Medium-sized steel fabricators build H-beams from flat strip, because the sizes they need are not rolled or take months to arrive. Most tack, weld and straighten at three stations, with a crane move between each. They need one H-beam assembly, welding and straightening gantry that turns a loose web and flange into a straight, welded T in one pass, and takes the T back for its second flange.

The buyers are family firms with one bay, one crane and no service contract. Their own fitters must be able to replace worn parts from local trade stock. The bay is full of flux dust, slag and scale. The gantry joins roller conveyors that the firms already own, and uses the 4 mm welding wire they hold.

The maker is a machine-building shop that works in plate and tube. It will build 40 a year, has no money for dies or patterns, and can spare two fitters for each machine. The selling price should stay near €120,000 without the control cabinet.

| Need | Target or limit |
|---|---|
| Web | 250 to 1,600 mm high, 6 to 32 mm thick |
| Flange | 180 to 700 mm wide, 6 to 40 mm thick, no wider than the web is high |
| Beam weight | up to 0.9 t per metre |
| Welding speed | 0.2 to 2.5 m/min |
| Force closing web onto flange | at least 40 kN |
| Straightening in the same pass | flanges up to 16 mm thick |
| Raising a beam's end for slinging | 120 mm, with 1.4 t on it |
| Pass height of existing conveyors | 800 mm |
| Wire spools | ISO 544, 50 mm hub |
| Height under the crane | 6 m |
| Heaviest lift on site | 5 t |
| Supply | 380 V, 50 Hz, 170 kW |

---

**What one pass has to do**

The heaviest section is a 1,600 × 32 web with two 700 × 40 flanges: (1.6 × 0.032 + 2 × 0.7 × 0.04) × 7,850 = 842 kg/m, so 0.9 t/m is a real load. The web arrives loose. If 3.3 m of it leans 3°, it weighs 13 kN with its centre 42 mm out, and pushes with about 2 kN on a roller 270 mm above its foot.

I could move the welding heads along a standing beam, but that needs a long track and trailing cables. A fixed portal with the beam moving through it uses the firms' conveyors. The web stands upright on the flange, so both fillets are made together. Tilting the beam would put one seam in a better position, but would double the passes. The 4 mm wire points to submerged arc: two torches at 45°, each with a 1,250 A source.

**Pressing over the driven roller**

Cylinder, press roller and feed roller share one vertical line, 200 mm in front of the columns, so the thrust doesn't tip the slide. A 100 mm bore at 6 MPa gives 7,854 × 6 = 47 kN. The slide travels 1,750 mm.

Standing the cylinder on the crossbeam would be simpler to weld, but its top would reach 5.9 m and the free rod would grow from 1.8 to 2.4 m. I hang it by a middle flange under a bracket in front of the beam. The top is then at 5.3 m, and the 56 mm rod buckles at π² × 206,000 × 482,750 / 1,805² = 301 kN, over six times the thrust. A counterbalance valve on the barrel holds the slide if a hose bursts.

The slide runs on four grooved wheels along C45 rails. Behind it a small cylinder lowers a crosshead with two rollers, which steady the web's top edge or, on the second pass, the upper flange. Two rams at the bottom centre the web. They have handwheels, and the torches have hand-set screw slides. Motors and seam tracking would be convenient, but the price decides against them: the arc burns 177 mm past the press roller, where the web is still held.

**Straightening without loading the floor**

Two overhung rolls bend the flange back over a crowned lower roll. Each has a 125 mm cylinder at 12.5 MPa, which gives 153 kN. The lower roll's bearings push the bed down while the stands pull it up, so the force closes inside the base. With the stands fully out, the couple is 153 × (0.335 − 0.125) = 32 kN m. One 20 mm rib alone would take it at about 42 MPa, and three stand under the straightener.

The overhang lets the roll reach in beside the web, and costs spindle bending. In the middle of the nearer bearing it is 153 × 0.1025 = 15.7 kN m on 110 mm diameter, or 120 MPa in 42CrMo4. The lower shaft works harder: if its roll spreads the load evenly over the shaft and isn't counted itself, 153 × (125 − 47.5) mm = 11.9 kN m on 90 mm, about 165 MPa as it turns.

**One motor for two rolls**

Under 47 kN of press force and 0.15 friction, the feed roller pulls only 7 kN. The lower roll carries 306 kN and can pull 46 kN, so it must be driven too. A second reducer would need its speed matched and would cost more. Both rolls are 200 mm in diameter, so a triplex 24B chain on equal 16-tooth sprockets keeps them together.

A 4 kW motor through 300:1 gives 7.2 kN m at 29°/s, which is 3.0 m/min at the rim. At 97.6 mm pitch radius that pulls the chain with 74 kN; it breaks at 425. One outboard frame carries both shaft ends, so most of the chain's pull stays inside it.

The work is hot, so each shaft is located by its left bearing only. The lower shaft's outboard bearing lies 964 mm away and moves 964 × 12e-6 × 30 = 0.35 mm for 30 K. Its plain bore leaves 4 mm inboard and 8 mm outboard.

**Widths, conveyors and lifts**

The flange guides and the stands each move on a left- and right-hand Tr40 × 7 screw. Its lead angle of 3.5° locks without a brake. The soles run on ground C45 strips between greased gibs, with a sheet roof over each screw against flux.

Conveyor rollers are 133 mm tube in UCP210 units, at 1,100 mm pitch. Away from a beam's ends, the most loaded one carries 1.55 m of beam, 13.7 kN, and its 50 mm shaft sees 6.85 × 65 = 445 N m, or 36 MPa. Adjustable stays hold the incoming web upright. Their arms stand on 140 mm sleeves, so that the rollers bear from 1,105 mm above the floor. Webs under about 300 mm would pass beneath them, and a toppling web can crush whoever steadies it. For webs under 400 mm the sleeves therefore come out, and M16 × 40 bolts, which must come with the machine but aren't in the model yet, hold the arms straight on the posts. High webs need the sleeves: at rollers that bear from 965 mm, 125 mm above its foot, the heaviest would push with 13 × 42 / 125 = 4.4 kN, a third of its weight, and its foot could slide out.

For slinging, a 63 mm cylinder swings a pair of 845 mm arms with a roller at their end. At 10 MPa it lifts about 17 kN there, 16 after the arms' own weight. Its 125 mm stroke ends 153 mm above the pass line.

**How forty a year are made**

Forty sets don't repay a die or a pattern. The frames are mostly S235 plate and box tube, laser-cut or sawn, then welded. The bed is faced and drilled after welding, because the bearing blocks and ways need one true face. Bearing blocks are flame-cut S355, bored and ground. The main shafts and rolls are turned 42CrMo4, with ground seats. Guards are cut and folded from 1.5 to 5 mm sheet.

Bearings, chains, cylinders, gearmotors, welding sources and vacuum units are bought, mostly in standard sizes, so the fitters can replace them locally.

**Flux, current and oil**

Flux falls from hoppers in front of the columns through a box with a sight glass to each torch, and a nozzle behind the arc sucks it back. The bed has openings for what spills. Two 240 mm² cables a pole carry 1,250 A at 2.6 A/mm². The return goes through sprung shoes under the flange at the arcs, which keeps current out of the bearings. Most power cables meet in a box on the left pedestal, and the oil hoses in a duct on the right.

The vacuum units and wire spools stand on a platform behind the columns, from which a fall of 2.9 m can maim a fitter. Two rails would end at 0.81 m, and ISO 14122 asks for 1.1 m, so a third brings the railing to 1.21 m. It stops at the columns' outer sides: from one to the other, the columns, the crossbeam and the vacuum units close the edge only to about 1 m, so a rail must be added there. Toe boards 100 mm high keep tools on the deck. The ladder's stiles rise as high as the railing and carry a sprung gate, which shuts against them and opens only toward the platform.

**Putting it together**

The portal bolts to the base at 1,225 mm with six M20 a side, so the two travel and lift apart. The base is anchored first, then come traverses, rolls and chain, web guides, torches and stands. The portal follows with its slide and cylinder, then drive, platform, panel and conveyors. A worn chain is taken up by moving its cast-iron rider, which is reached through a slot in the guard.

**Check against the brief**

- Web: met. The press takes sections 203 to 1,945 mm high overall, its groove is 36 mm wide, and the lower guides close to 5 mm. Without the sleeves, the infeed stays' rollers bear from 965 mm above the floor, and a 250 mm web on a 6 mm flange reaches 1,056 mm. The bolts on the arms end at 1,046 mm, so they pass under a 250 mm T's upper flange.
- Flange: met. The guides open from 150 to 810 mm, and the upper rolls rise 57 mm above the pass line.
- Beam weight: met away from a beam's ends, with 36 MPa in the most loaded plain roller's shaft, and about 50 MPa in the chain-driven one at its motor's peak. Not shown at the ends: as one crosses the 1.7 m before the feed roller or the 2 m after the inner lift's fixed roller, it overhangs and loads the last roller under it more. The axles and bearings on both sides of these gaps must be worked out.
- Speed: met at the upper end, 3.0 m/min; to be tested at 0.2 m/min. The main motor then runs at about 3.3 Hz and the three conveyor motors below 1 Hz, where a fan on the motor's own shaft would hardly blow, so all four have separately driven fans. The test must show that the conveyor motors' inverter still turns them evenly; if not, their gearboxes need a higher ratio.
- Closing force: met, 47 kN.
- Straightening 16 mm: to be tested. A 400 mm length of S355 yields at 355 × 400 × 16² / 4 = 9.1 kN m, which takes 79 kN at 115 mm lever, but narrow flanges give a shorter lever: at 180 mm it is 90 − 20 = 70 mm, which takes 130 kN of the 153.
- End lift: met, 153 mm and about 1.6 t. The 60 mm pin that takes the cylinder's push between the arms then bends with about 310 MPa, so it is 42CrMo4.
- Pass height and spools: met, 800 mm and 50 mm hubs.
- Height: met, 5.3 m.
- Heaviest lift: met; the bare base is about 2.3 t.
- Supply: met, about 2 × 69 + 18 = 156 kW connected.
- Price: not costed. The hand adjustments, the single main drive and the cut-and-welded frame serve it, but parts and hours must be priced before release.
- Two fitters a machine: not shown; the assembly hours must be added up for forty a year.

Some weak spots remain. The lower shaft is the hardest-worked rotating piece and needs a long run at full force. Before that, its fatigue strength must be worked out at the roll's shrink fit and the sprocket's keyways. There is no seam tracking, so a wavy web needs an attentive operator; the buyers must still be asked how wavy theirs are. The torches rise at 45° under the upper flange, so low sections with very wide flanges won't pass a second time. The brief's do: no flange is wider than its web is high, so the torch's axis passes the edge at half that height or less.

design.py (build123d, millimetres) builds the pieces and their assembly, and ends with product, the parts list, where each made piece names the folder of its shop programs. Part 1 of 7:

FILE: design.py
"""H-beam assembly, welding and straightening gantry with its conveyors.

x runs across the line, y along it and z up. The column fronts are y = 0, and the beam travels toward -y.
"""

import math
from contextlib import contextmanager
from functools import cache

from build123d import *


X, Y, Z = Vector(1, 0, 0), Vector(0, 1, 0), Vector(0, 0, 1)
SIDES = (-1, 1)
UP = (Align.CENTER, Align.CENTER, Align.MIN)
DOWN = (Align.CENTER, Align.CENTER, Align.MAX)


def grid(xs, ys):
    return [(x, y) for x in xs for y in ys]


def corners(x, y):
    return grid((-x, x), (-y, y))


def ring(diameter, count, start=45):
    return [tuple((X * diameter / 2).rotate(Axis.Z, start + k * 360 / count))[:2] for k in range(count)]


def pitch_radius(chain, teeth):
    return chain[0] / 2 / math.sin(math.pi / teeth)


# Standard parts. Box tubes are (width, height, wall, corner radius), round tubes (diameter, wall),
# plates and blocks (length, width, thickness), bearings and bushes (bore, outside, width).
PITCH = {3: 0.5, 6: 1, 8: 1.25, 10: 1.5, 12: 1.75, 16: 2, 20: 2.5, 24: 3}
CLEAR = {3: 3.4, 6: 6.6, 8: 9, 10: 11, 12: 13.5, 16: 17.5, 20: 22, 24: 26}  # ISO 273
HEX_HEAD = {8: (13, 5.3), 10: (16, 6.4), 12: (18, 7.5), 16: (24, 10), 20: (30, 12.5), 24: (36, 15)}  # ISO 4017
CAP_HEAD = {3: (5.5, 2.5), 6: (10, 5), 8: (13, 6), 10: (16, 8), 12: (18, 10), 16: (24, 14)}  # ISO 4762: diameter, key
LOCK_NUT = {8: (6.8, 9.2), 12: (10.8, 14.4)}  # ISO 7040: height of the hexagon, and in all
CIRCLIP = {30: (28.6, 1.5, 1.6), 40: (37.5, 1.75, 1.85), 50: (47, 2, 2.15), 65: (62, 2.5, 2.65), 80: (76.5, 2.5, 2.65)}  # DIN 471: groove, thickness, groove width
BORE_CLIP = (65, 2, 2.15)  # DIN 472 for a bore of 62
OUTBOARD_CLIP_RIM, JOURNAL_CLIP_RIM = 6.3, 7.4  # radial widths of the circlips 65 and 80
JOURNAL_RING = (80.2, 100, 3.5)  # support ring DIN 988 S 80 x 100
MAIN_KEY, INFEED_KEY = (22, 14, 9), (14, 9, 5.5)  # DIN 6885: width, height, depth in the shaft
MAIN_BEARING, PRESS_BEARING = (80, 140, 40), (50, 90, 28)  # sealed spherical roller bearings 22216 and 22210
ROLL_BEARING, OUTBOARD_BEARING = (110, 170, 45), (65, 120, 38)  # and 23022 and 22213
LIFT_BEARING, GUIDE_BEARING = (50, 90, 20), (30, 62, 23.8)  # ball bearings 6210 and 3206
SEAT_FIT = 0.03  # bearing seats are this much tight, ISO 286 N7
MAIN_SEAT, PRESS_SEAT, LIFT_SEAT, GUIDE_SEAT = (size[1] - SEAT_FIT for size in (MAIN_BEARING, PRESS_BEARING, LIFT_BEARING, GUIDE_BEARING))
ROLL_SEAT = ROLL_BEARING[1] - SEAT_FIT
FLOAT_FIT = 0.04  # the seats of floating bearings are this much loose, ISO 286 G7
FLOATING_SEAT, OUTBOARD_SEAT = MAIN_BEARING[1] + FLOAT_FIT, OUTBOARD_BEARING[1] + FLOAT_FIT
MAIN_CHAIN = (38.1, 25.4, 25.4, 33.4, 150, (-48.36, 0, 48.36))  # ISO 606 24B-3: pitch, roller, inner width, plate height, width, rows
OUTFEED_CHAIN = (15.875, 10.16, 9.65, 14.7, 19, (0,))  # ISO 606 10B-1
THICK_WASHER = {10: (25, 4, 10.5), 12: (30, 6, 13), 16: (40, 6, 17), 24: (50, 10, 25)}  # DIN 7349: outside, thickness, bore
SUNK_HEAD = (13.44, 3.72)  # ISO 10642 M6
PILLOW_HEIGHT, PILLOW_BOLTS, PILLOW_FOOT = 57.2, 159, (206, 60, 21)  # UCP210
PILLOW_RING, PILLOW_GRUB = (62.5, -19, 32.6), 25  # its inner ring: outside and both ends; its grub screw
PORT = (21, 1.814, 12)  # G1/2: diameter, pitch, depth
HUB_WALL, HUB_COLLAR = 10, 18  # a gearmotor's hollow shaft, and how far it stands out for its set screw
WELD_SHOE, EARTH_SHOE = (12, 36, 5, 28, 50), (8, 16, 2, 9, 20)  # cable lugs: bolt, palm's width and thickness, barrel and its length
CLINCH_NUT = (11, 4, 8.7, 0.9)  # M6: body and shank, each with its height
GREASE_NIPPLE_D = 6  # thread, major diameter
GREASE_NIPPLE_DEEP = 5.5  # length of the thread
GREASE_NIPPLE_AF = 7  # hexagon, across flats
GREASE_NIPPLE_BODY = 3  # height of the hexagon
GREASE_NIPPLE_ANGLE = 0  # the head's lean from the thread's axis
GREASE_NIPPLE_Z = 3  # height at which the head's axis leaves the thread's
GREASE_NIPPLE_OUT = 0  # along the head's axis to its foot
GREASE_NIPPLE_HEAD = 6.5  # diameter of the head's bead, which the coupler grips

# Roller conveyors
PASS_HEIGHT = 800
ROLLER_TUBE, ROLLER_FACE, ROLLER_PITCH = (133, 6), 1000, 1100
ROLLER_Z = PASS_HEIGHT - ROLLER_TUBE[0] / 2
AXLE_D, AXLE_LENGTH, DISC_T, DISC_X = 50, 1144, 15, 475
PILLOW_X, PAD = 540, (74, 220, 16)
FRAME_TUBE, FRAME_X, FRAME_CAP = (60, 120, 5, 10), 505, (54, 114, 4)
FRAME_TOP = ROLLER_Z - PILLOW_HEIGHT - PAD[2]
FRAME_Z, FRAME_INSIDE, FRAME_OUTSIDE = FRAME_TOP - FRAME_TUBE[1] / 2, FRAME_X - FRAME_TUBE[0] / 2, FRAME_X + FRAME_TUBE[0] / 2
FOOT = (100, 240, 12)
SECTIONS = (-4720, 2600, 5900)  # the last two are the input conveyor
SECTION_LENGTH, SECTION_LEGS, SECTION_CROSSES = 2740, (-1300, 1300), (-1180, 0, 1180)
ROLLERS = [y + k * ROLLER_PITCH for y in SECTIONS for k in (-1, 0, 1)]
INFEEDS, OUTFEED_Y = {ROLLERS[3]: "infeed", ROLLERS[6]: "far infeed"}, ROLLERS[1]  # each section has a driven roller
INFEED_STUB, INFEED_KEY_X, INFEED_KEY_LENGTH = 188, -680, 56
TORQUE_BOSS, TORQUE_ARM, TORQUE_T = (50, 55), 220, 10
FAN_LENGTH = 80  # a separately driven fan makes a conveyor motor's cowl so much longer
INFEED_GEAR = (AXLE_D, 200, 140, 90, 160, 150)  # bore, case size, case width, worm offset, motor diameter, bolt circle
OUTFEED_TEETH, OUTFEED_WRAPS, OUTFEED_RUN, OUTFEED_CENTRES = (21, 13), (5, 3), 26, 404.3  # roller's and motor's sprocket; links of a run
OUTFEED_FACE, OUTFEED_X, OUTFEED_Z, OUTFEED_SHAFT, OUTFEED_KEY_LENGTH = 970, 488, 705, 25, 28
OUTFEED_MOTOR = Vector(OUTFEED_X - 32, OUTFEED_Y + math.sqrt(OUTFEED_CENTRES ** 2 - (ROLLER_Z - OUTFEED_Z) ** 2), OUTFEED_Z)
OUTFEED_SLOPE = Vector(0, OUTFEED_MOTOR.Y - OUTFEED_Y, OUTFEED_Z - ROLLER_Z).normalized()
OUTFEED_HEIGHT, OUTFEED_FOOT, OUTFEED_BOLTS, MOTOR_SHELF = 75, 12, grid((-110, -25), (-72, 72)), (170, 220, 15)
PINION_HUB, PINION_KEY_AT, PINION_GRUB, OUTFEED_SPIGOT = (46, 28), -12, -18, (100, 10)
OUTFEED_GUARD_Y, OUTFEED_GUARD_SCREWS, GUARD_DROP = OUTFEED_Y + 180, (-322, 322), 119
GUARD_PAD, GUARD_PAD_X, GUARD_SIDE = (50, 50, 12), 501, (590, 138, 1.5)
STAY_SLEEVE = ((38, 10), 140)  # under the web stays' arms; it comes out for webs under 400
STAYS, STAY_SPACING, STAY_HEIGHTS = (1300, 4600), 900, (1010, 758)  # side guides over the input conveyor's legs for the web, and further on for the flange
STAY_CAP, STAY_CAP_X, STAY_BOLTS, STAY_ARM, STAY_NOSE = (170, 130, 20), 560, (555, 625), (640, 100, 20), 35

# Lifting rollers, measured from each pivot
LIFTS = (-6900, -1620)
LIFT_FACE, LIFT_HUB, LIFT_HUB_X = 850, 50, 434
ARM_LENGTH, ARM_DEPTH, ARM_T, ARM_X, ARM_DROOP = 845, 175, 35, 437, 5
ARM_CLAMPS = grid((-ARM_LENGTH, 0), (-45, 45))  # clamping holes for boring, behind the rollers
ARM_BUSH, PIVOT_BLOCK, PIVOT_BORE = (50, 55, 30), (110, 70), AXLE_D + 0.5
LIFT_LENGTH, LIFT_MIDDLE, LIFT_LEGS, LIFT_CROSSES, LIFT_TIE_Z = 1230, -485, 515, 575, 195
DISTANCE_TUBE = (57, 3)  # between the inner rings of a roller
CROSS_AT, CROSS_PIN, CROSS_FLANGE, CROSS_BOLTS = 675, 60, (140, 110, 8), corners(52, 34)
ROD_EYE, BASE_EYE = (96, 62), 80
LIFT_BASE, LUG_PIN, LUG_T, LUG_R = (-300, 375), 40, 20, 45  # the cylinder's lower pin
LIFT_TRAVEL = 125  # the cylinder's whole stroke, ISO 4393: its two ends are the lift's stops
LIFT_CYLINDER, LIFT_EYE_AT = (75, 63, 35, 355, 100, 60, LIFT_TRAVEL), 400  # outside, bore, rod, length, gland, piston, stroke
LIFT_BEAM_TOP = LIFT_TIE_Z + FRAME_TUBE[1] / 2 + FRAME_TUBE[0]
LIFT_REACH = (Vector(0, -CROSS_AT).rotate(Axis.X, ARM_DROOP) + Z * ROLLER_Z) - Vector(0, *LIFT_BASE)
EYE_GAP = ROD_EYE[1] / 2 + 1

# Base
BED_TOP, BED_HALF, BED_FRONT, BED_BACK, BED_T = 565, 1000, -1300, 1140, 24
BED_LENGTH, BED_MIDDLE = BED_BACK - BED_FRONT, (BED_BACK + BED_FRONT) / 2
WALL_T, WALL_X, SILL_WIDTH, SILL_X, SILL_T = 20, 950, 200, 945, 25
WALL_HEIGHT, WALL_WINDOW, WALL_WINDOWS = BED_TOP - BED_T - SILL_T, 260, (-345, 180, 680)
PEDESTAL_TUBE, PEDESTAL_X, JOINT_Z = (350, 500, 12, 24), 825, 1225
JOINT_PLATE, JOINT_BOLTS = (350, 620, 25), grid((-115, 0, 115), (-280, 280))

# Main drive
FEED_Y, FEED_D, FEED_FACE, FEED_BORE = -200, 200, 820, 70
FEED_Z = PASS_HEIGHT - FEED_D / 2
SHAFT_D, SEAT_RUN, KEY_WAYS = 78, 2, (X, Y)  # a shaft steps down past its bearing seat's run-out, and has two keys in each hub
JOURNAL_D, OUTBOARD_D, SPINDLE_D = (size[0] + 0.02 for size in (MAIN_BEARING, OUTBOARD_BEARING, ROLL_BEARING))  # ISO 286 m5
SEAT_D, SEAT_LENGTH, SHRINK, COLLAR_D, FEED_BEARING_X = 90, 160, 0.08, 98, 455
# The chain breaks at 425 kN. It pulls 47 kN when the lower roll slips, and 74 kN at the reducer's rating.
CHAIN_X, CHAIN_CENTRES, CHAIN_RUN, CHAIN_DIP = 739, 718, 19, 65  # links of the tight run, and how far the rider presses the slack one in
TEETH, SPROCKET_HUB, KEY_LENGTH, SPROCKET_GRUB = 16, (130, 150), 140, 24
SPROCKET_R = pitch_radius(MAIN_CHAIN, TEETH)
RIDER, RIDER_SLOT, RIDER_SLOT_WIDTH = (70, 152), 80, 24.5  # the slot takes up 2.5 % of wear
RIDER_Z = SPROCKET_R - CHAIN_DIP + (MAIN_CHAIN[3] + RIDER[0]) / 2
ROLL_Y, CHAIN_Y = FEED_Y - CHAIN_CENTRES, FEED_Y - CHAIN_CENTRES / 2
LOWER_FACE, LOWER_BEARING_X, OUTBOARD_X = 190, 105, 816
# Each roll shaft is located by its left bearing alone. Its right and its outboard bearing float, so that it can grow with the heat.
BEARING_INSET, OUTBOARD_INSET, SEAT_CHAMFER = 5, 4, 1  # a bearing stands so far behind its housing's inboard face
CLIP_RUN, OUTBOARD_RUN = 12, 8  # a journal runs on so far past its bearing, for the circlip
OUTBOARD_BEARING_X = OUTBOARD_X + OUTBOARD_INSET
LOWER_START, SHAFT_END = -LOWER_BEARING_X - MAIN_BEARING[2] - CLIP_RUN - 1, OUTBOARD_BEARING_X + OUTBOARD_BEARING[2] + OUTBOARD_RUN
LOWER_LAND, LOWER_EDGE_D = 40, 192  # the crown over which the flange is bent back
BLOCK, BLOCK_R, BLOCK_BOLTS, SHOULDER_D = (300, 45, 50), 90, 122, 124  # bearing block's foot and crown
LOCATING_DEPTH = BLOCK[2] - BEARING_INSET
BLOCK_COVER_T, BLOCK_COVER_PLAY, BLOCK_COVER_SCREWS, BLOCK_COVER_HOLE = 12, 0.2, ring(156, 6, 0), (8, 18)  # hole: thread and depth
BLOCK_CLAMPS, CHEEK_CLAMPS = grid((-70, 70), (-105,)) + [(0, 80)], grid((-92, 92), (-190, -80, 70))  # clamping holes for boring
BLOCKS = [(s * (x - BEARING_INSET), y, s) for x, y in ((FEED_BEARING_X, FEED_Y), (LOWER_BEARING_X, ROLL_Y)) for s in SIDES]
OUTBOARD_R, OUTBOARD_BOLTS, OUTBOARD_CLAMPS = 75, CHAIN_CENTRES / 2 + 100, grid((-400, -200, 200, 400), (-105,)) + grid((-240, 240), (50,))
BLOCK_FIXINGS = [(x + s * BLOCK[2] / 2, y + k * BLOCK_BOLTS) for x, y, s in BLOCKS for k in SIDES] + [(OUTBOARD_X + BLOCK[2] / 2, CHAIN_Y + k * OUTBOARD_BOLTS) for k in SIDES]
COUPLING_X, COUPLING, COUPLING_KEY_AT = -1135, (130, 300, 185), 76  # hub, length, flange
REDUCER_X, REDUCER_HEIGHT, REDUCER_FOOT, REDUCER_BOLTS = -1490, 315, 40, grid((-135, 135), (-245, 375))
FAN_BOX, FAN_GLAND = (80, 80, 50), (165, 720, -50)  # terminal box of the motor's separate fan, on its cowl
STOOL, STOOL_AT, STOOL_TUBE, STOOL_LEGS = (470, 800, 25), (25, 80), (400, 200, 10, 20), (-190, 160)
STOOL_TOP = FEED_Z - REDUCER_HEIGHT
GUARD_TOP, GUARD_LEG, GUARD_FOOT, GUARD_LEGS, GUARD_SCREW_Z = 850, (20, 15, 750), (160, 400, 6), corners(60, 135.5), 700
CHAIN_GUARD_X, CHAIN_GUARD_BOLTS = 872, (-400, 0, 400)

# Folded sheet: flat of the face (x, y), thickness, and for each edge's direction its bends (angle, straight after it)
COUPLING_GUARD = (160, 280, 3, {90: [(90, 220)], 270: [(90, 220)]})
CHAIN_GUARD = (980, 248, 3, {90: [(90, 206)], 0: [(90, 206)], 180: [(90, 206)], 270: [(-90, 40)]})
CHAIN_GUARD_Z = BED_TOP + CHAIN_GUARD[1] / 2 + 2 * CHAIN_GUARD[2]
SCREW_ROOF = (1450, 136, 2, {90: [(90, 66)], 270: [(90, 66)]})
OUTFEED_GUARD = (GUARD_SIDE[0] - 8, 26, 2, {turn: [(90, GUARD_DROP), (-90, 45)] for turn in (0, 180)})
OUTFEED_GUARD_TOP = FRAME_TOP + GUARD_PAD[2] + GUARD_DROP + 4 * OUTFEED_GUARD[2]
WHEEL_COVER = (236, 495, 2, {0: [(90, 77), (-90, 24)]})
PANEL_BOX = (432, 382, 2, {turn: [(90, 158)] for turn in (0, 180, 90, 270)})
FLUX_BOX = (188, 370, 3, {0: [(90, 134)], 180: [(90, 134)]})

# Screw traverses of the straightener and the flange guides
FLANGE_Y, FLANGE_GUIDE_X, FLANGE_RANGE = 750, 300, (-170, 160)
GIB, KEEPER, WAY, GIB_PLAY = (69, 49.2, 1280), (99, 24), (89, 9), 0.2  # all ground, as are the soles
GIB_BOLTS, GIB_NIPPLES = range(-600, 601, 150), (-375, -225, 225, 375)
SOLE, SOLE_TOE = (240, 620, GIB[1] - GIB_PLAY), (170, 150)  # a stand's toes reach under its overhung roll
GIB_Y, KEEPER_OFFSET = SOLE[1] / 2 + GIB_PLAY + GIB[0] / 2, (GIB[0] - KEEPER[0]) / 2
KEEPER_Y, WAY_Y, WAY_TOP = GIB_Y + KEEPER_OFFSET, GIB_Y + (GIB[0] - WAY[0]) / 2, BED_TOP + WAY[1]
SOLE_TOP = WAY_TOP + SOLE[2]
RIBS = (ROLL_Y - 300, ROLL_Y, ROLL_Y + 300, FEED_Y, FLANGE_Y + 300)  # of the base, under the rolls and the keepers' lips
SCREW_Z, SCREW_D, SCREW_LEAD, SCREW_JOURNAL = 675, 40, 7, 30  # DIN 103 Tr40x7
NUT, NUT_FLANGE, NUT_BOLTS, NUT_BRACKET = (55, 60), (95, 16), ring(78, 4), (100, 105, 20)
SCREW_WALL, SCREW_WALL_X, SCREW_BUSH = (136, 150, 25), 700, (30, 38, 20)
ROOF_SCREWS, ENCODER = (-55, 55), (SCREW_JOURNAL, 90, 35)
ROOF_FIXINGS = [(s * (SCREW_WALL_X + SCREW_WALL[2] / 2), y) for s in SIDES for y in ROOF_SCREWS]
WALL_FOOT, WALL_FOOT_X, WALL_FOOT_BOLTS = (130, 148, 20), 725, corners(48, 55)
STAND_GEAR, FLANGE_GEAR = ((SCREW_JOURNAL, 140, 80, 63, motor, 95) for motor in (130, 160))
TRAVERSE_KEY, TRAVERSE_KEY_LENGTH = (8, 7, 4), 50
GUIDE_POST, GUIDE_POST_CAP, GUIDE_POST_TOP, SPANNER_WINDOW = (89, 10), (110, 20), 778, (50, 100)  # window: diameter, height
HOUSING_POST, HOUSING_X, HOUSING_Y, HOUSING_BOLTS = (150, 200, 20), 864, -1250, grid((-43, 43), (45, 140))
HOUSING_COVER, HOUSING_COVER_X = (260, 205, 5, {90: [(90, 115)]}), 810

# Straightener
STAND_X, STAND_RANGE, STAND_TOP, STAND_PLATE, STAND_GAP = 365, (-60, 170), 1203, (180, 40), 220
STAND_HEAD_T, STAND_TIE, STAND_BOLTS, HEAD_BOLT_Z = 80, (136, 40), 52, 1163
HEAD_TONGUE, TONGUE_PLAY = (8, 24), 0.1  # depth and height; the tongues carry the cylinder's thrust into the plates
GROOVE_Z = STAND_TOP - STAND_HEAD_T - TONGUE_PLAY - SOLE_TOP
UPPER_ROLL, UPPER_Z, UPPER_TRAVEL, UPPER_COLLAR, SPINDLE_CAP = (165, 120), 910, 30, 20, (98, 65)
UPPER_BORE, UPPER_SHOULDER, ROLL_SHOULDER = 110, 120, 156
SPINDLE_FILLET, UPPER_CHAMFER = 2, 2.5  # the largest fillet that a 23022 clears, and the roll's chamfer over it
CHEEK, CHEEK_TOP, CHEEK_TONGUE, CHEEK_NOTCH, BRIDGE_T = (304, 345, 50), 105, 20, (90, 105), 30  # the notch clears the lower shaft
CHOCK_WEB, CHOCK_LINK, CHOCK_WEB_Y, CHOCK_PLAY = (160, 25), (75, 25), 80, 0.5
LINER, LINER_Y, LINER_SCREWS, LINER_PLAY = (35, 340, 6), 131, (-140, 0, 140), 0.05
LINER_SHIM = 0.5
CHEEK_MIDDLE, CHEEK_STEP = CHEEK_TOP - CHEEK[1] / 2, CHEEK_TONGUE + LINER[2] + LINER_SHIM + LINER_PLAY
ROD_COUPLER, ROLL_STUD = (70, 50), (24, 28)
POINTER, POINTER_AT, DEPTH_SCALE = (24, 16, 2), (12, 45), (12, 70, 1)  # the pointer's reach; from the cheek's face and above the roll's axis
CHOCK_HALF = STAND_PLATE[0] / 2 + CHEEK[2] - CHEEK_TONGUE
ROLL_CYLINDER, ROLL_FLANGE, ROLL_FLANGE_BOLTS, ROLL_PORTS = (147, 125, 70, 224, 60, 60, 64), (175, 175, 25), corners(68, 68), (45, 165)
ROLL_ROD_REACH, ROLL_PORT_R, TRANSDUCER_Z = STAND_TOP - UPPER_Z - CHEEK_TOP - BRIDGE_T - ROD_COUPLER[1], ROLL_CYLINDER[0] / 2 + 17, 205
ROLL_PIPE, ROLL_PIPE_TURNS = (130, 55), (20, 50)  # reach and drop; how far the lower and the upper one are turned to the front
TRAVERSES = ((ROLL_Y, ROLL_Y - 230, STAND_X), (FLANGE_Y, FLANGE_Y + 130, FLANGE_GUIDE_X))  # y of the middle and of the screw, carriages' x

# Portal
COLUMN_TUBE, COLUMN_X, PORTAL_TOP, COLUMN_CAP = (300, 400, 12, 24), 810, 3850, (280, 380, 12)
COLUMN_Y, COLUMN_Z = COLUMN_TUBE[1] / 2, JOINT_Z + JOINT_PLATE[2]
COLUMN_IN, COLUMN_OUT = COLUMN_X - COLUMN_TUBE[0] / 2, COLUMN_X + COLUMN_TUBE[0] / 2
PEDESTAL_FRONT, PEDESTAL_OUT = COLUMN_Y - PEDESTAL_TUBE[1] / 2, PEDESTAL_X + PEDESTAL_TUBE[0] / 2
CROSSBEAM_TUBE = (400, 200, 10, 20)
CROSSBEAM_Z = PORTAL_TOP - CROSSBEAM_TUBE[1]
RAIL, RAIL_X, RAIL_Z, RAIL_SCREW_X = (99, 25, 2370), 679.5, 1270, 703
RAIL_SCREWS = [1355 + 200 * k for k in range(12)]
RAIL_HOLE, RAIL_DOWEL, RAIL_DOWELS = 14.5, (8, 35), (1455, 2455, 3455)  # the rails are shimmed flat, set to the wheels and then dowelled
BRACKET_PLATE, BRACKET_FRONT, BRACKET_TUBE, BRACKET_X = (370, 390, 25), -310, (60, 180, 8, 12), 145
PRESS_CYLINDER, PRESS_CYLINDER_Z, PRESS_TRAVEL = (114, 100, 56, 1985, 90, 90, 1760), 3255, 1750
PRESS_FLANGE, PRESS_FLANGE_BOLTS, PRESS_PORTS = (192, 25), ring(160, 8, 22.5), (78, 1955)
SENSOR_Y, SENSOR_Z, SENSOR_SCREWS = 72, (1310, 3480), (-25, 25)

# Press slide
SLIDE_PLATE, SLIDE_Y, SLIDE_BOTTOM = (1310, 495, 20), 25, 1270
SLIDE_TOP, SLIDE_Z, SLIDE_BACK = SLIDE_BOTTOM + SLIDE_PLATE[1], SLIDE_BOTTOM + SLIDE_PLATE[1] / 2, SLIDE_Y + SLIDE_PLATE[2]
SLIDE_BOX, SLIDE_BOX_T, SLIDE_BACK_T = (1040, 200, 390), 15, 10
SLIDE_BOX_TOP = SLIDE_TOP - 10
SHELF, SHELF_Z, GUSSET_X, GUSSET_TOP = (380, 325, 20), (1270, 1340), 190, 1625
SHELF_TOP, SHELF_BLOCK = SHELF_Z[1] + SHELF[2], (SHELF[0], 180, SHELF_Z[1] - SHELF_Z[0] - SHELF[2])
ROD_FOOT, ROD_FOOT_BOLTS, ROD_END_Z, ROD_THREAD = (125, 60), ring(100, 4), 1450, (42, 56)
WHEEL, WHEEL_GROOVE, WHEELS = (99.7, 130), 26, corners(580, 170)  # tread and flanges
COVER_X, COVER_Y, COVER_SCREWS = 539, -60, grid((403,), (-217, 0, 217))
SIDE_SIGN, MIDDLE_SIGN = (200, 290, 1.5), (286, 190, 1.5)
FORK_PLATE, FORK_BOLTS, FORK_CHEEK, FORK_GAP = (300, 200, 25), corners(130, 65), (140, 30), 160
PRESS_ROLLER, PRESS_GROOVE, PRESS_ROLLER_Z, FORK_APRON = (170, 150), (154, 36), 1080, (300, 195, 10)
JACK_X, JACK_RODS, JACK_TRAVEL, JACK_WINDOW = -35, 200, 200, 80  # the upper web guide
JACK_Y = SLIDE_BACK + SLIDE_BOX[1] / 2
JACK_CYLINDER, JACK_FLANGE, JACK_BOLTS = (52, 40, 25, 325, 50, 40, 210), (90, 90, 15), corners(32, 32)
JACK_SLEEVE, JACK_SLEEVE_Z, JACK_BUSH, JACK_ROD_TOP = (60, 450), 1335, (40, 44, 40), 1805
CROSSHEAD, CROSSHEAD_Z, CROSSHEAD_ROLLERS = (1000, 180, 25), 1020, 75

# Guide rollers and lower web guides
GUIDE_ROLLER, GUIDE_LEAD_IN, GUIDE_SHOULDER, STUD_COLLAR = (110, 60), (80, 22), 18, (38, 25.5)
STUD_FOOT, STUD_FLATS, STUD_PILOT = (52, 6), 46, (24, 18)  # the pilot sits in a reamed hole, or in a slot
STUD_GAP = STUD_COLLAR[1] - GUIDE_SHOULDER
WEB_ROLLER_X, ROLLER_RANGE = 61.5, (57, 455)  # from a 6 mm web to an 800 mm flange
RAM_Y, RAM_Z, RAM, RAM_X, RAM_RANGE = FEED_Y, 925, (60, 690), 30, (-4, 56)
RAM_FLATS, RAM_THREAD, RAM_SCREW, RAM_DOG_X, RAM_SLOT = (95, 23), (24, 105), (110, 16), 560, (12.2, 8)
RAM_SLOT_AT, RAM_SLOT_LENGTH = RAM_DOG_X - RAM_X - sum(RAM_RANGE) / 2, RAM_RANGE[1] - RAM_RANGE[0] + RAM_SLOT[0]
BARREL, BARREL_END, BARREL_BUSH, BARREL_BOLTS = (62, 120, 465), 795, (60, 70, 150), ring(96, 4)
BARREL_CAP, HANDWHEEL_D, HANDWHEEL_BORE = (118, 12, 55), 160, 20
SIDE_PAD, SIDE_PAD_AT, SIDE_PAD_BOLTS = (200, 285, 20), (760, 970), ((-65, -125), (70, -125), (70, 115), (10, 115))
BARREL_SADDLES, BARREL_SADDLE = (680, 750), (90, 20)
SIDE_PAD_Y = PEDESTAL_FRONT - SIDE_PAD[2]

# The work
WORK_FLANGE, WORK_WEB, WORK_LENGTH, WORK_Y, WORK_RUN = (400, 12), (12, 600), 6000, 1200, 5200
PRESS_ON_WEB = PASS_HEIGHT + WORK_FLANGE[1] + WORK_WEB[1] + PRESS_GROOVE[0] / 2 - PRESS_ROLLER_Z

# Torches and their slides
TORCH_ANGLE, TORCH, TORCH_LENGTH, TIP, STICK_OUT = 45, (24, 7), 345, (19, 31), 30
CLAMP, CLAMP_AT, CLAMP_OFFSET, TORCH_BORE_Z, FLUX_BORE_Z = (70, 85, 125), 230, 27, 58, 22
FLUX_TUBE, FLUX_TUBE_AT, FLUX_TUBE_LENGTH = (20, 1.5), 60, 240
TORCH_LUG, TORCH_LUG_AT, LUG_SLIT, LUG_SCREW_X = (80, 36, 40), 360, 8, 24
NOZZLE, NOZZLE_BORE_Z, NOZZLE_AT, NOZZLE_BEND = (24, 1.5), 104, 300, 75  # it takes the flux up 190 behind the arc
NOZZLE_PATH = [Vector(), X * -152, X * -152 + (X * -165).rotate(Axis.Z, -60)]
CLAMP_BORES = ((FLUX_TUBE[0], FLUX_BORE_Z), (TORCH[0], TORCH_BORE_Z), (NOZZLE[0], NOZZLE_BORE_Z))
TORCH_TILT, TILT_HOLE, TILT_WASHER = 10, 16.3, (23, 2.5)
SLIDE_FRAME, SLIDE_LUG, SLIDE_FLOOR, SLIDE_AXIS, SLIDE_SCREWS = (200, 110, 45), 20, 10, 30, corners(65, 47)
CARRIAGE, CARRIAGE_TOP, CARRIAGE_AT, CARRIAGE_HOLES, SLIDE_BAR, SLIDE_BARS = (60, 76, 48), 60, -15, 18, 12, 24
TORCH_RANGE = tuple(s * (SLIDE_FRAME[0] / 2 - SLIDE_LUG - CARRIAGE[0] / 2) - CARRIAGE_AT for s in SIDES)
CROSS_SLIDE_AT, LIFT_SLIDE_AT, TORCH_ARM_T, HOLDER = (610, -175, 1055), (380, 1095), 12, (64, 12)  # the slides stand outside a top flange 650 wide
TORCH_STUB, TORCH_STUB_X, TORCH_PLATE, TORCH_PLATE_X = (60, 60, 6, 10), 700, (235, 120, 15), 628
TORCH_WAY = X.rotate(Axis.Y, -TORCH_ANGLE)
ARC = Vector(WORK_WEB[0] / 2, CROSS_SLIDE_AT[1] - 2 * CARRIAGE_TOP - TORCH_ARM_T - HOLDER[1], PASS_HEIGHT + WORK_FLANGE[1])
SWIVEL, ARC_Y = ARC + TORCH_WAY * CLAMP_AT - TORCH_WAY.cross(Y) * CLAMP_OFFSET, ARC.Y - TORCH_BORE_Z
BRUSHES, BRUSH_BOLTS, BRUSH_POLES, BRUSH_TAIL = grid((-62, 62), (ARC_Y,)), (-60, 60), (-20, 20), 45  # the weld returns right under the arcs
WELD_CABLE, CABLE_HOLE, CABLE_HOLES_X = 28, 40, (560, 620)
SPILL_LENGTH, SPILL_Y = 210, (ARC_Y - 38, ROLL_Y + 165, ROLL_Y - 165)
SPILL_OPENINGS = ((grid((0,), SPILL_Y[:1]), 50), (grid((-265, 265), SPILL_Y[:1]), 320), (grid((0,), SPILL_Y[1:]), 160), (grid((-370, 370), SPILL_Y[1:]), 380))
FEEDER_SHELF, FEEDER_SHELF_Z, FEEDER_Y = (200, 100, 10, 300), 1775, 85
FEEDER_X, FEEDER_RISE, FEEDER_LEAN, FEEDER_BOLTS, FEEDER_BOLT_X, FEEDER_SHELF_DROP = 1078, 205, 35, (-40, 40), 60, 60
FEEDER_PAD, FEEDER_BUSH, FEEDER_BUSH_FLANGE = (160, 270, 3), (10.5, 13, 12), (28, 3)  # the feeder is live with the wire, and these insulate it from its shelf

# Flux system
HOPPER_X, HOPPER_Y, HOPPER_Z, HOPPER, HOPPER_T = 832, -180, 3500, (285, 600), 2
HOPPER_R, HOPPER_TOP = HOPPER[0] / 2, HOPPER_Z + HOPPER[1]
CONE = [(15, 0), (22, 0), (HOPPER_R - 2 * HOPPER_T - 0.2, 240), (HOPPER_R - 2 * HOPPER_T - 0.2, 265)]  # inside, from the outlet
LID = [(4.5, 0), (36, 0), (90, 12), (130, 32), (HOPPER_R + 6, 32), (HOPPER_R + 6, 52)]  # inside, from the crown
CONE_Z, SPIN_R = 3255, 5
LID_SEAL, LID_GAP = (268, 287, 6), 4  # the catches squeeze the foam by a third
BAND, BAND_Z, STUB, STUB_LENGTH, STUB_Z = (12, 3), (3640, 3980), (40, 3), 65, 4025
STUB_TURNS, STUB_BORE = (0, 45, 90), STUB[0] - 2 * STUB[1]  # spare, from the nozzle, to the vacuum unit
SIEVE, SIEVE_Z, SIEVE_MESH, SIEVE_RING, BAFFLE = (268, 2), 3900, 4, (280.6, 244, 3), (190, 185, 2)
FLAP_VALVE, FLAP_GRIP = (48, 75), 25
HOPPER_SADDLE, HOPPER_BOLTS, HOPPER_RIB = (240, 6), grid((-70, 70), (70, 190)), (110, 105, 6)
FLUX_BOX_Z, FLUX_PAD, FLUX_PAD_BOLTS, FLUX_END_T = 2385, (120, 470, 10), (-213, 213), 8
FLUX_BACK_T, FLUX_DEPTH, SIGHT_GLASS, SIGHT_DROP, SIGHT_SCREWS = 6, 140, (62, 200, 8), 22, (-88, 88)
VALVE_THREAD, SOCKET_LENGTH, SOCKET_OUT = 24, 25, 6
FLUX_VENTS = grid((-80, 80), (162,))  # they keep the feed at the room's pressure
SIGHT_PANE, FLUX_SPOUT_Y = (22, 152), -FLUX_PAD[2] - FLUX_BACK_T - (FLUX_DEPTH - FLUX_BOX[2]) / 2
VACUUM, BLOWER_D, VACUUMS, VACUUM_BOLTS = (458, 390, 685), 346, ((-321, 665), (286, 665)), corners(244, 150)  # they close the front edge and leave a 600 mm way behind

# Platform
DECK_TUBE, DECK_HALF, DECK_DEPTH, DECK_Z, DECK_T = (50, 100, 4, 8), 1680, 1100, 2856, 4
DECK_PAD, DECK_PAD_BOLTS, BRACE_TUBE, BRACE_RUN = (180, 980, 12), grid((-60, 60), (-440, -50, 330)), (50, 50, 4, 8), 750
DECK_FRONT, DECK_TOP, DECK_PAD_Z = COLUMN_TUBE[1] + DECK_PAD[2], DECK_Z + DECK_T, DECK_Z - DECK_PAD[1] / 2
DECK_BACK, DECK_Y, JOIST_PITCH = DECK_FRONT + DECK_DEPTH, DECK_FRONT + DECK_DEPTH / 2, (DECK_HALF - DECK_TUBE[0] / 2) / 2
RAILING, RAILING_BEND, RAILING_STEP, RAILING_X = (32, 4), 70, 398, 1632
RAILING_FRONT, RAILING_BACK = DECK_FRONT + 30, DECK_BACK - 30
LEFT_RAIL = [(-985, RAILING_FRONT), (-RAILING_X, RAILING_FRONT), (-RAILING_X, RAILING_BACK)]
RIGHT_RAIL = [(985, RAILING_FRONT), (RAILING_X, RAILING_FRONT), (RAILING_X, RAILING_BACK), (-1075, RAILING_BACK)]
END_POSTS = [(1006, RAILING_FRONT), (RAILING_X, RAILING_FRONT + 90), (RAILING_X, RAILING_BACK - 90)]
BACK_POSTS = grid((-1050, 210, 1470), (RAILING_BACK,))
LADDER_X, LADDER_WIDTH, LADDER_HEIGHT, LADDER_TIE, LADDER_BOLTS = -1320, 430, 4058, (500, 60, 6), (-120, 120)
RUNG_D, RUNGS = 20, [212 + 267 * k for k in range(10)]
LADDER_PAD = (300, 60, 12)
LADDER_Y = DECK_BACK + LADDER_PAD[2] + LADDER_TIE[2] + RAILING[0] / 2
TOE_BOARD, TOE_X = (100, 6), RAILING_X + RAILING[0] / 2
GATE, GATE_BARS, GATE_PIN = (462, 820, 20), (0, 395, 790), (12, 30)  # it shuts against the ladder's stiles, and opens up to the capped end of the railing
GATE_AT = (RIGHT_RAIL[-1][0] - 3 - GATE[2] / 2, LADDER_Y - RAILING[0] / 2 - GATE[2] / 2, DECK_TOP + 380)
GATE_STILE = Vector(LADDER_X + LADDER_WIDTH / 2, LADDER_Y) - Vector(*GATE_AT[:2])
REEL_STANDS, REEL_BASE, REEL_BOLTS = ((-1355, 670), (1300, 1220)), (400, 6), ring(340, 3, 90)
REEL_MAST, REEL_MAST_HEIGHT, REEL_LEG, REEL_LEG_R, REEL_COLLAR, REEL_COLLAR_Z = (42, 4), 560, (25, 2.5), (175, 42), (124, 6), 450
REEL_LEG_RUN = Vector(REEL_LEG_R[1] - REEL_LEG_R[0], 0, REEL_COLLAR_Z)
REEL_LEG_LEAN, BRACE_LENGTH = REEL_LEG_RUN.get_angle(Z), math.hypot(BRACE_RUN, BRACE_RUN)
REEL_HEAD, REEL_SPINDLE, REEL_SHOULDER = (90, 90, 8, 12), (25, 150), (40, 10)
REEL_HUB, REEL_SLEEVE_D, REEL_WIDTH = (50, 85), 34, 103  # for ISO 544 spools with a 50.5 bore
WIRE_LINER, WIRE_HOLE, WIRE_HOLES = 10, 20, [(x - math.copysign(255, x), y + 115) for x, y in REEL_STANDS]

# Operator's station
POST_AT, POST_TUBE, POST_Z, POST_TOP = (-1525, -690), (100, 100, 6, 12), 315, 1355
POST_BASE, POST_FLOOR, POST_FLANGE, POST_BOLTS, POST_CAP = (120, 120, 6, 12), (250, 250, 15), (170, 170, 15), corners(68, 68), (112, 112, 12)
KNUCKLE, SWING_STOP, SWING = (100, 90), (12, 38), 90  # stop pin and its radius
PANEL_ARM, PANEL_ARM_LENGTH = (90, 90, 8, 12), 730
PANEL_ARM_X, PANEL_ARM_Z = POST_AT[0] - 55, POST_TOP + KNUCKLE[1] + PANEL_ARM[1] / 2
PANEL_X, PANEL_Z, PANEL_BACK, PANEL_DEPTH = -1036, 1551, POST_AT[1] - PANEL_ARM[0] / 2, 162
PANEL_FRONT, PANEL_POST, PANEL_POSTS = (440, 390, 3), 16, corners(205, 180)
PANEL_BOLTS, PANEL_PLUGS = grid((-150, 150), (PANEL_ARM_Z - PANEL_Z,)), (0, -100)
BUTTON_HOLE, LAMP_AT, KEY_AT, STOP_AT, DISPLAY_AT, DISPLAY = 22.3, (-164, 128), (158, 122), (126, -102), (17, 124), (92, 45)  # IEC 60947-5-1, IEC 61554
BUTTONS = [(-98, 128), *grid(range(-164, 167, 66), (62,)), *grid((-128, 0, 100, 166), (6,)),
           *grid((-164, -98, -32, 34, 90, 130, 170), (-48,)), *grid(range(-164, 35, 66), (-102,))]
BOARD, BOARD_AT, BOARD_HOLES, STANDOFF = (120, 80, 1.6), (0, 70), corners(55, 35), 12
BOARD_TERMINALS = corners(42.5, 33)
CONTROLLER, CONTROLLERS, CONTROLLER_Z, CONTROLLER_BOLTS, HANGER_T = (300, 232, 150), (-1201, -887), 1227, corners(110, 70), 6
CONTROLLER_Y, CONTROLLER_STOP, CONTROLLER_PLUGS = PANEL_BACK + 20, (-100, -68), (0, -50)
METERS, METERS_AT, METERS_BEZEL = (150, 40, 2), (0, -12), 3

# Supply
TERMINAL_BOX, TERMINAL_BOX_Z, DUCT, DUCT_Z, BOX_BOLTS = (300, 275, 150), 980, (300, 530, 120), 865, (-170, 170)
STOP_BOX_AT, STOP_BOX_SCREWS, AIR_X, AIR_Z, AIR_SET_SCREWS = (70, 1420), (-50, 50), 920, (780, 1120), (-40, 40)
WELDER, WELDER_FEET, WELDERS, WELDER_EYES, WELDER_POLES = (670, 400, 890), 105, ((2455, -660), (2455, 250)), (-290, 290), (-115, -65, 65, 115)
TANK, TANK_FEET, STATION_AT = (800, 600, 620), 80, (2400, 1350)
STATION_PORTS = grid(range(-185, 66, 50), (730, 770))
PUMP_BOLTS, STACK_BOLTS = grid((-60, 220), (40, 300)), grid((-290,), (-235, 115))
EARTH_AT = (-60, 680)  # on the left pedestal
HOOP, HOOP_RIM, HOOP_Y, HOOP_Z = (48, 100, 6), 6, 326, (2050, 2700, 3400)
SLIDE_HOOP_X, SLIDE_HOOP_Z = 240, 1660  # the upper guide's hoses hang in a loop between this hoop and the column's highest
LINER_BEND, HOSE_BEND = 300, 80  # radii for 4 mm solid wire, and for DN6 hose to EN 857
FLUX_KNEE_Z, FLUX_KNEE_AT = 1850, 520  # the flux hose's bends, under the valve and on the flux tube's axis: it falls as steeply as the tube, or more


# ---------------------------------------------------------------- features and stock

def face_at(origin, up=Z, along=None):
    """A plane whose z points up and whose x points along; on an upright face its y points to the sky."""
    if along is None:
        along = X if abs(up.Z) > 0.999 else Z.cross(up)
    return Plane(origin, x_dir=along, z_dir=up)


def drill(points, d, depth, plane):
    """Holes that go into the piece from a face."""
    with Locations(plane):
        with Locations(*points):
            Cylinder(d / 2, depth, align=DOWN, mode=Mode.SUBTRACT)


def boss(points, d, height, plane):
    with Locations(plane):
        with Locations(*points):
            Cylinder(d / 2, height, align=UP)


def pad(points, size, plane=Plane.XY, mode=Mode.ADD):
    with Locations(plane):
        with Locations(*points):
            Box(*size, align=UP, mode=mode)


def level(z):
    return Plane.XY.offset(z)


CENTRE = [(0, 0)]


def keyway(z, length, width, floor, way=X):
    """A round-ended slot along a shaft, on its +x side or another."""
    with BuildSketch(face_at(way * floor, way)) as slot:
        with Locations((0, z)):
            SlotOverall(length, width, rotation=90)
    extrude(slot.sketch, amount=width, mode=Mode.SUBTRACT)


def main_keyways(z, d=SHAFT_D):
    for way in KEY_WAYS:
        keyway(z, KEY_LENGTH, MAIN_KEY[0], d / 2 - MAIN_KEY[2], way)


def plate(size, *holes, radius=0):
    """A plate on z = 0; each set of holes is (places, diameter)."""
    with BuildPart() as part:
        with BuildSketch():
            RectangleRounded(*size[:2], radius) if radius else Rectangle(*size[:2])
        extrude(amount=size[2])
        for points, d in holes:
            drill(points, d, size[2], level(size[2]))
    return part.part


def disc(d, thickness, *holes):
    with BuildPart() as part:
        Cylinder(d / 2, thickness, align=UP)
        for points, hole in holes:
            drill(points, hole, thickness, level(thickness))
    return part.part


def box_tube(size, length):
    width, height, wall, radius = size
    with BuildPart() as tube:
        with BuildSketch():
            RectangleRounded(width, height, radius)
            RectangleRounded(width - 2 * wall, height - 2 * wall, radius - wall, mode=Mode.SUBTRACT)
        extrude(amount=length)
    return tube.part


def round_tube(size, length):
    return disc(size[0], length, (CENTRE, size[0] - 2 * size[1]))


def mitred(stock, size, length, angles):
    """A tube whose ends are sawn at an angle, through z = 0 and z = length."""
    with BuildPart() as tube:
        with Locations((0, 0, -size[0])):
            add(stock(size, length + 2 * size[0]))
        for z, angle, keep in zip((0, length), angles, (Keep.TOP, Keep.BOTTOM)):
            split(bisect_by=Plane((0, 0, z), z_dir=Z.rotate(Axis.Y, -angle)), keep=keep)
    return tube.part


def turned(*profile):
    """A piece revolved from its (diameter, z) corners."""
    with BuildPart() as part:
        with BuildSketch(Plane.XZ):
            Polygon(*[(d / 2, z) for d, z in profile], align=None)
        revolve(axis=Axis.Z)
    return part.part


def bent(size, path, radius):
    """A tube through the corners of a flat path that starts along x."""
    with BuildPart() as part:
        with BuildLine() as line:
            FilletPolyline(*path, radius=radius)
        with BuildSketch(face_at(Vector(path[0]), X)):
            Circle(size[0] / 2)
            Circle(size[0] / 2 - size[1], mode=Mode.SUBTRACT)
        sweep(path=line.wire())
    return part.part


def lead_in(d, z, way, size=1):
    """The two corners of a chamfered shaft end at z; way is 1 at the top end and -1 at the bottom."""
    return [(d, z - way * size), (d - 2 * size, z)][::way]

def groove(d, z, way=1):
    """The corners of a circlip groove that starts at z."""
    floor, _, width = CIRCLIP[round(d)]
    return [(d, z), (floor, z), (floor, z + way * width), (d, z + way * width)][::way]


def bar(d, length):
    return turned((0, 0), *lead_in(d, 0, -1), *lead_in(d, length, 1), (0, length))


def sleeve(bore, d, length, edge=1):
    return turned((bore, edge), (bore + 2 * edge, 0), *lead_in(d, 0, -1, edge), *lead_in(d, length, 1, edge), (bore + 2 * edge, length), (bore, length - edge))


def seated_tube(bore, d, length, seat, depth, *middle):
    """A thick tube with a seat at each end."""
    end = [(bore, depth), (seat, depth), (seat, 1), (seat + 2, 0), *lead_in(d, 0, -1, 2)]
    return turned(*end, *middle, *[(x, length - z) for x, z in end[::-1]])


def folded(sheet):
    """A face on z = 0 with its flanges, bent to an inside radius of one thickness."""
    width, height, t, flanges = sheet
    with BuildPart() as part:
        Box(width, height, t, align=UP)
        for turn, bends in flanges.items():
            reach, span = (width, height) if turn % 180 == 0 else (height, width)
            out = X.rotate(Axis.Z, turn)
            across, up, edge = Z.cross(out), Z, out * reach / 2 + Z * t / 2
            for angle, straight in bends:
                hinge = Axis(edge + up * math.copysign(1.5 * t, angle), across * math.copysign(1, -angle))
                with BuildSketch(face_at(edge, out, across)):
                    Rectangle(span, t)
                revolve(axis=hinge, revolution_arc=abs(angle))
                swing = Axis((0, 0, 0), hinge.direction)
                edge = hinge.position + (edge - hinge.position).rotate(swing, abs(angle))
                out, up = out.rotate(swing, abs(angle)), up.rotate(swing, abs(angle))
                with BuildSketch(face_at(edge, out, across)):
                    Rectangle(span, t)
                extrude(amount=straight)
                edge += out * straight
    return part.part


def mandrel(profile):
    with BuildLine() as line:
        FilletPolyline(*profile, radius=SPIN_R)
    return line.wire()


def spun(profile):
    with BuildPart() as part:
        with BuildSketch(Plane.XZ):
            make_face(mandrel(profile).offset_2d(HOPPER_T, side=Side.RIGHT).edges())
        revolve(axis=Axis.Z)
    return part.part


# ---------------------------------------------------------------- standard parts

@cache
def hex_bolt(d, length, washer=0):
    flats, height = HEX_HEAD[d]
    with BuildPart() as bolt:
        with BuildSketch():
            RegularPolygon(flats / 2, 6, major_radius=False)
        extrude(amount=height + washer)
        if washer:
            Cylinder(d, washer, align=UP)
        Cylinder(d / 2, length - washer, align=DOWN)
    return bolt.part


@cache
def cap_screw(d, length):
    head, key = CAP_HEAD[d]
    with BuildPart() as screw:
        Cylinder(head / 2, d, align=UP)
        Cylinder(d / 2, length, align=DOWN)
        with BuildSketch(level(d)):
            RegularPolygon(key / 2, 6, major_radius=False)
        extrude(amount=-0.55 * d, mode=Mode.SUBTRACT)
    return screw.part


@cache
def set_screw(d, length):
    with BuildPart() as screw:
        Cylinder(d / 2, length, align=DOWN)
        with BuildSketch():
            RegularPolygon(d / 4, 6, major_radius=False)
        extrude(amount=-d / 2, mode=Mode.SUBTRACT)
    return screw.part


def sunk_screw(length):
    with BuildPart() as screw:
        add(turned((0, -length), (6, -length), (6, -SUNK_HEAD[1]), (SUNK_HEAD[0], 0), (0, 0)))
        with BuildSketch():
            RegularPolygon(2, 6, major_radius=False)
        extrude(amount=-2.5, mode=Mode.SUBTRACT)
    return screw.part


def hexagon(flats, height, bore):
    with BuildPart() as nut:
        with BuildSketch():
            RegularPolygon(flats / 2, 6, major_radius=False)
            Circle(bore / 2, mode=Mode.SUBTRACT)
        extrude(amount=height)
    return nut.part


def lock_nut(d):
    flats, (body, height) = HEX_HEAD[d][0], LOCK_NUT[d]
    with BuildPart() as nut:
        add(hexagon(flats, body, d))
        add(turned((d, body), (0.94 * flats, body), (0.8 * flats, height), (d, height)))
    return nut.part


def make_clinch_nut():
    body, height, shank, depth = CLINCH_NUT
    return turned((6, -depth), (shank, -depth), (shank, 0), (body, 0), (body, height), (6, height))


def make_grease_nipple_nipple():
    lean = math.radians(GREASE_NIPPLE_ANGLE)
    along = (math.sin(lean), 0, math.cos(lean))
    with BuildPart() as nipple:
        Cylinder(GREASE_NIPPLE_D / 2, GREASE_NIPPLE_DEEP, align=(Align.CENTER, Align.CENTER, Align.MAX))
        chamfer(nipple.edges().group_by(Axis.Z)[0], 0.6)
        with BuildSketch():
            RegularPolygon(GREASE_NIPPLE_AF / 2, 6, major_radius=False, rotation=30)  # a flat faces +x
        extrude(amount=GREASE_NIPPLE_BODY)
        with BuildSketch(Plane(origin=(0, 0, GREASE_NIPPLE_Z), x_dir=(along[2], 0, -along[0]), z_dir=(0, -1, 0))):  # half the head
            f = GREASE_NIPPLE_OUT
            Polygon((0, 0), (3, 0), (3, f), (2.45, f + 1.4), (2.45, f + 2.8), (GREASE_NIPPLE_HEAD / 2, f + 3.8), (GREASE_NIPPLE_HEAD / 2, f + 4.9), (1.6, f + 7.5), (0, f + 7.5), align=None)
        revolve(axis=Axis((0, 0, GREASE_NIPPLE_Z), along))
        with Locations(Plane(origin=(0, 0, GREASE_NIPPLE_Z), x_dir=(along[2], 0, -along[0]), z_dir=along).offset(GREASE_NIPPLE_OUT + 7.5)):
            Cylinder(1, 1, mode=Mode.SUBTRACT)
            with Locations((0, 0, -0.9)):
                Sphere(0.9)  # the ball that closes it
        with Locations((0, 0, -GREASE_NIPPLE_DEEP)):
            Cylinder(1.25, GREASE_NIPPLE_DEEP + GREASE_NIPPLE_Z, align=(Align.CENTER, Align.CENTER, Align.MIN), mode=Mode.SUBTRACT)
    return nipple.part


def grommet(bore, hole, wall):
    """Its collar lies on z = 0."""
    return turned((bore, -wall - 3), (hole - 1, -wall - 3), (hole + 0.5, -wall), (hole + 0.5, 0), (hole + 8, 0), (hole + 8, 4), (bore, 4))


def cable_shoe(size):
    """Its palm lies on z = 0 round the bolt, and its barrel points to +x."""
    bolt, width, thickness, barrel, length = size
    with BuildPart() as shoe:
        pad([(width / 4, 0)], (1.5 * width, width, thickness))
        boss(CENTRE, barrel, length, face_at((0.8 * width, 0, barrel / 2 + 0.5), X))
        drill(CENTRE, CLEAR[bolt], thickness, level(thickness))
    return shoe.part


def snap_ring(inner, outer, thickness):
    with BuildPart() as clip:
        with BuildSketch():
            Circle(outer / 2)
            Circle(inner / 2, mode=Mode.SUBTRACT)
            Rectangle(inner / 7, outer, align=(Align.CENTER, Align.MAX), mode=Mode.SUBTRACT)
            with Locations(*[tuple((Y * -(inner + outer) / 4).rotate(Axis.Z, s * 16)) for s in SIDES]):
                Circle(1, mode=Mode.SUBTRACT)  # for the pliers
        extrude(amount=thickness)
    return clip.part


def circlip(d, rim=4.5):
    return snap_ring(CIRCLIP[d][0], CIRCLIP[d][0] + 2 * rim, CIRCLIP[d][1])


def support_ring(size):
    """It gives a circlip a square edge to bear on, beside a bearing's rounded one."""
    return disc(*size[1:], (CENTRE, size[0]))


def thick_washer(d):
    return disc(*THICK_WASHER[d][:2], (CENTRE, THICK_WASHER[d][2]))


def key(size, length):
    with BuildPart() as part:
        with BuildSketch():
            SlotOverall(length, size[0])
        extrude(amount=size[1])
    return part.part


def inner_ring(size):
    bore, outside, width = size
    return disc(bore + (outside - bore) / 3, width, (CENTRE, bore))


def chamfered_ring(size, corner):
    """An inner ring with the corners that clear its shaft's fillet."""
    with BuildPart() as part:
        add(inner_ring(size))
        chamfer(part.edges().filter_by(GeomType.CIRCLE).group_by(SortBy.RADIUS)[0], corner)
    return part.part


def outer_ring(size):
    """With the rolling elements and the seals."""
    bore, outside, width = size
    return disc(outside, width, (CENTRE, bore + (outside - bore) / 3 + 0.1))


def spherical_ring(size, outer):
    """A ring with the spherical race, by which the outer ring follows the inner one along the shaft."""
    bore, outside, width = size
    race = math.hypot(bore + (outside - bore) / 3, width) / 2
    with BuildPart() as part:
        add(disc(outside, width, (CENTRE, bore)))
        with Locations((0, 0, width / 2)):
            Sphere(race + 0.1 * outer, mode=Mode.SUBTRACT if outer else Mode.INTERSECT)
    return part.part


def bush(size):
    """Its bore closes by 0.06 when it is pressed in, which leaves 0.08 of play."""
    return disc(size[1] + 2 * SEAT_FIT, size[2], (CENTRE, size[0] + 0.14))


def keyed_bore(d, size, length, plane):
    """A hub's bore with its keyway toward +x."""
    drill(CENTRE, d, length, plane)
    top = d / 2 - size[2] + size[1] + 0.4
    pad([(top / 2, 0)], (top, size[0], length), plane.offset(-length), Mode.SUBTRACT)


def twin_keyed_bore(d, length, plane, turn=90):
    for angle in (0, turn):
        keyed_bore(d, MAIN_KEY, length, Plane(Location(plane) * Rot(0, 0, angle)))


def sprocket_teeth(chain, teeth):
    """A rim for each row of the chain, with a gap on +x."""
    _, roller, inside, _, _, rows = chain
    radius, seat = pitch_radius(chain, teeth), 0.505 * roller
    with BuildSketch(*[level(z) for z in rows]) as rims:
        Circle(radius + 0.7 * seat)
        with PolarLocations(radius, teeth):
            Circle(seat, mode=Mode.SUBTRACT)
            Polygon(*[(u * seat, v * seat) for u, v in ((-0.4, -0.92), (1, -1.6), (1, 1.6), (-0.4, 0.92))], align=None, mode=Mode.SUBTRACT)
    extrude(rims.sketch, amount=0.93 * inside / 2, both=True)


def wrap(chain, teeth, x, first, last):
    """The chain's pins on a sprocket at x, counted from the one that lies furthest out."""
    return [X * x + (X * math.copysign(pitch_radius(chain, teeth), x)).rotate(Axis.Z, k * 360 / teeth) for k in range(first, last + 1)]


def chain_run(start, end, links):
    return [start + (end - start) * k / links for k in range(1, links)]


def roller_chain(chain, corners_of_loop, between):
    _, roller, inside, height, width, rows = chain
    with BuildSketch() as loop:
        Polygon(*corners_of_loop, align=None)
    band = offset(loop.sketch, height / 2) - offset(loop.sketch, -height / 2)
    with BuildPart() as part:
        extrude(band, amount=width / 2, both=True)
        for z in rows:
            extrude(Pos(0, 0, z) * band, amount=inside / 2, both=True, mode=Mode.SUBTRACT)
        with Locations(*corners_of_loop, *between):
            Cylinder(roller / 2, width - 2)
    return part.part


def cylinder_barrel(size):
    """The gland lies on z = 0, and the rod leaves toward -z."""
    outside, bore, rod, length, gland, piston, stroke = size
    return turned((rod + 0.1, 0), *lead_in(outside, 0, -1, 2), *lead_in(outside, length, 1, 3), (0, length),
                  (0, gland + piston + stroke), (bore, gland + piston + stroke), (bore, gland), (rod + 0.1, gland))


def cylinder_rod(size, lifted, reach, stud=None):
    """In the barrel's coordinates: the piston stands lifted above the gland, and the rod reaches out below it."""
    _, bore, rod, _, gland, piston, _ = size
    with BuildPart() as part:
        boss(CENTRE, rod, reach + gland + lifted, level(-reach))
        boss(CENTRE, bore - 0.1, piston, level(gland + lifted))
        if stud:
            boss(CENTRE, *stud, level(-reach - stud[1]))
    return part.part
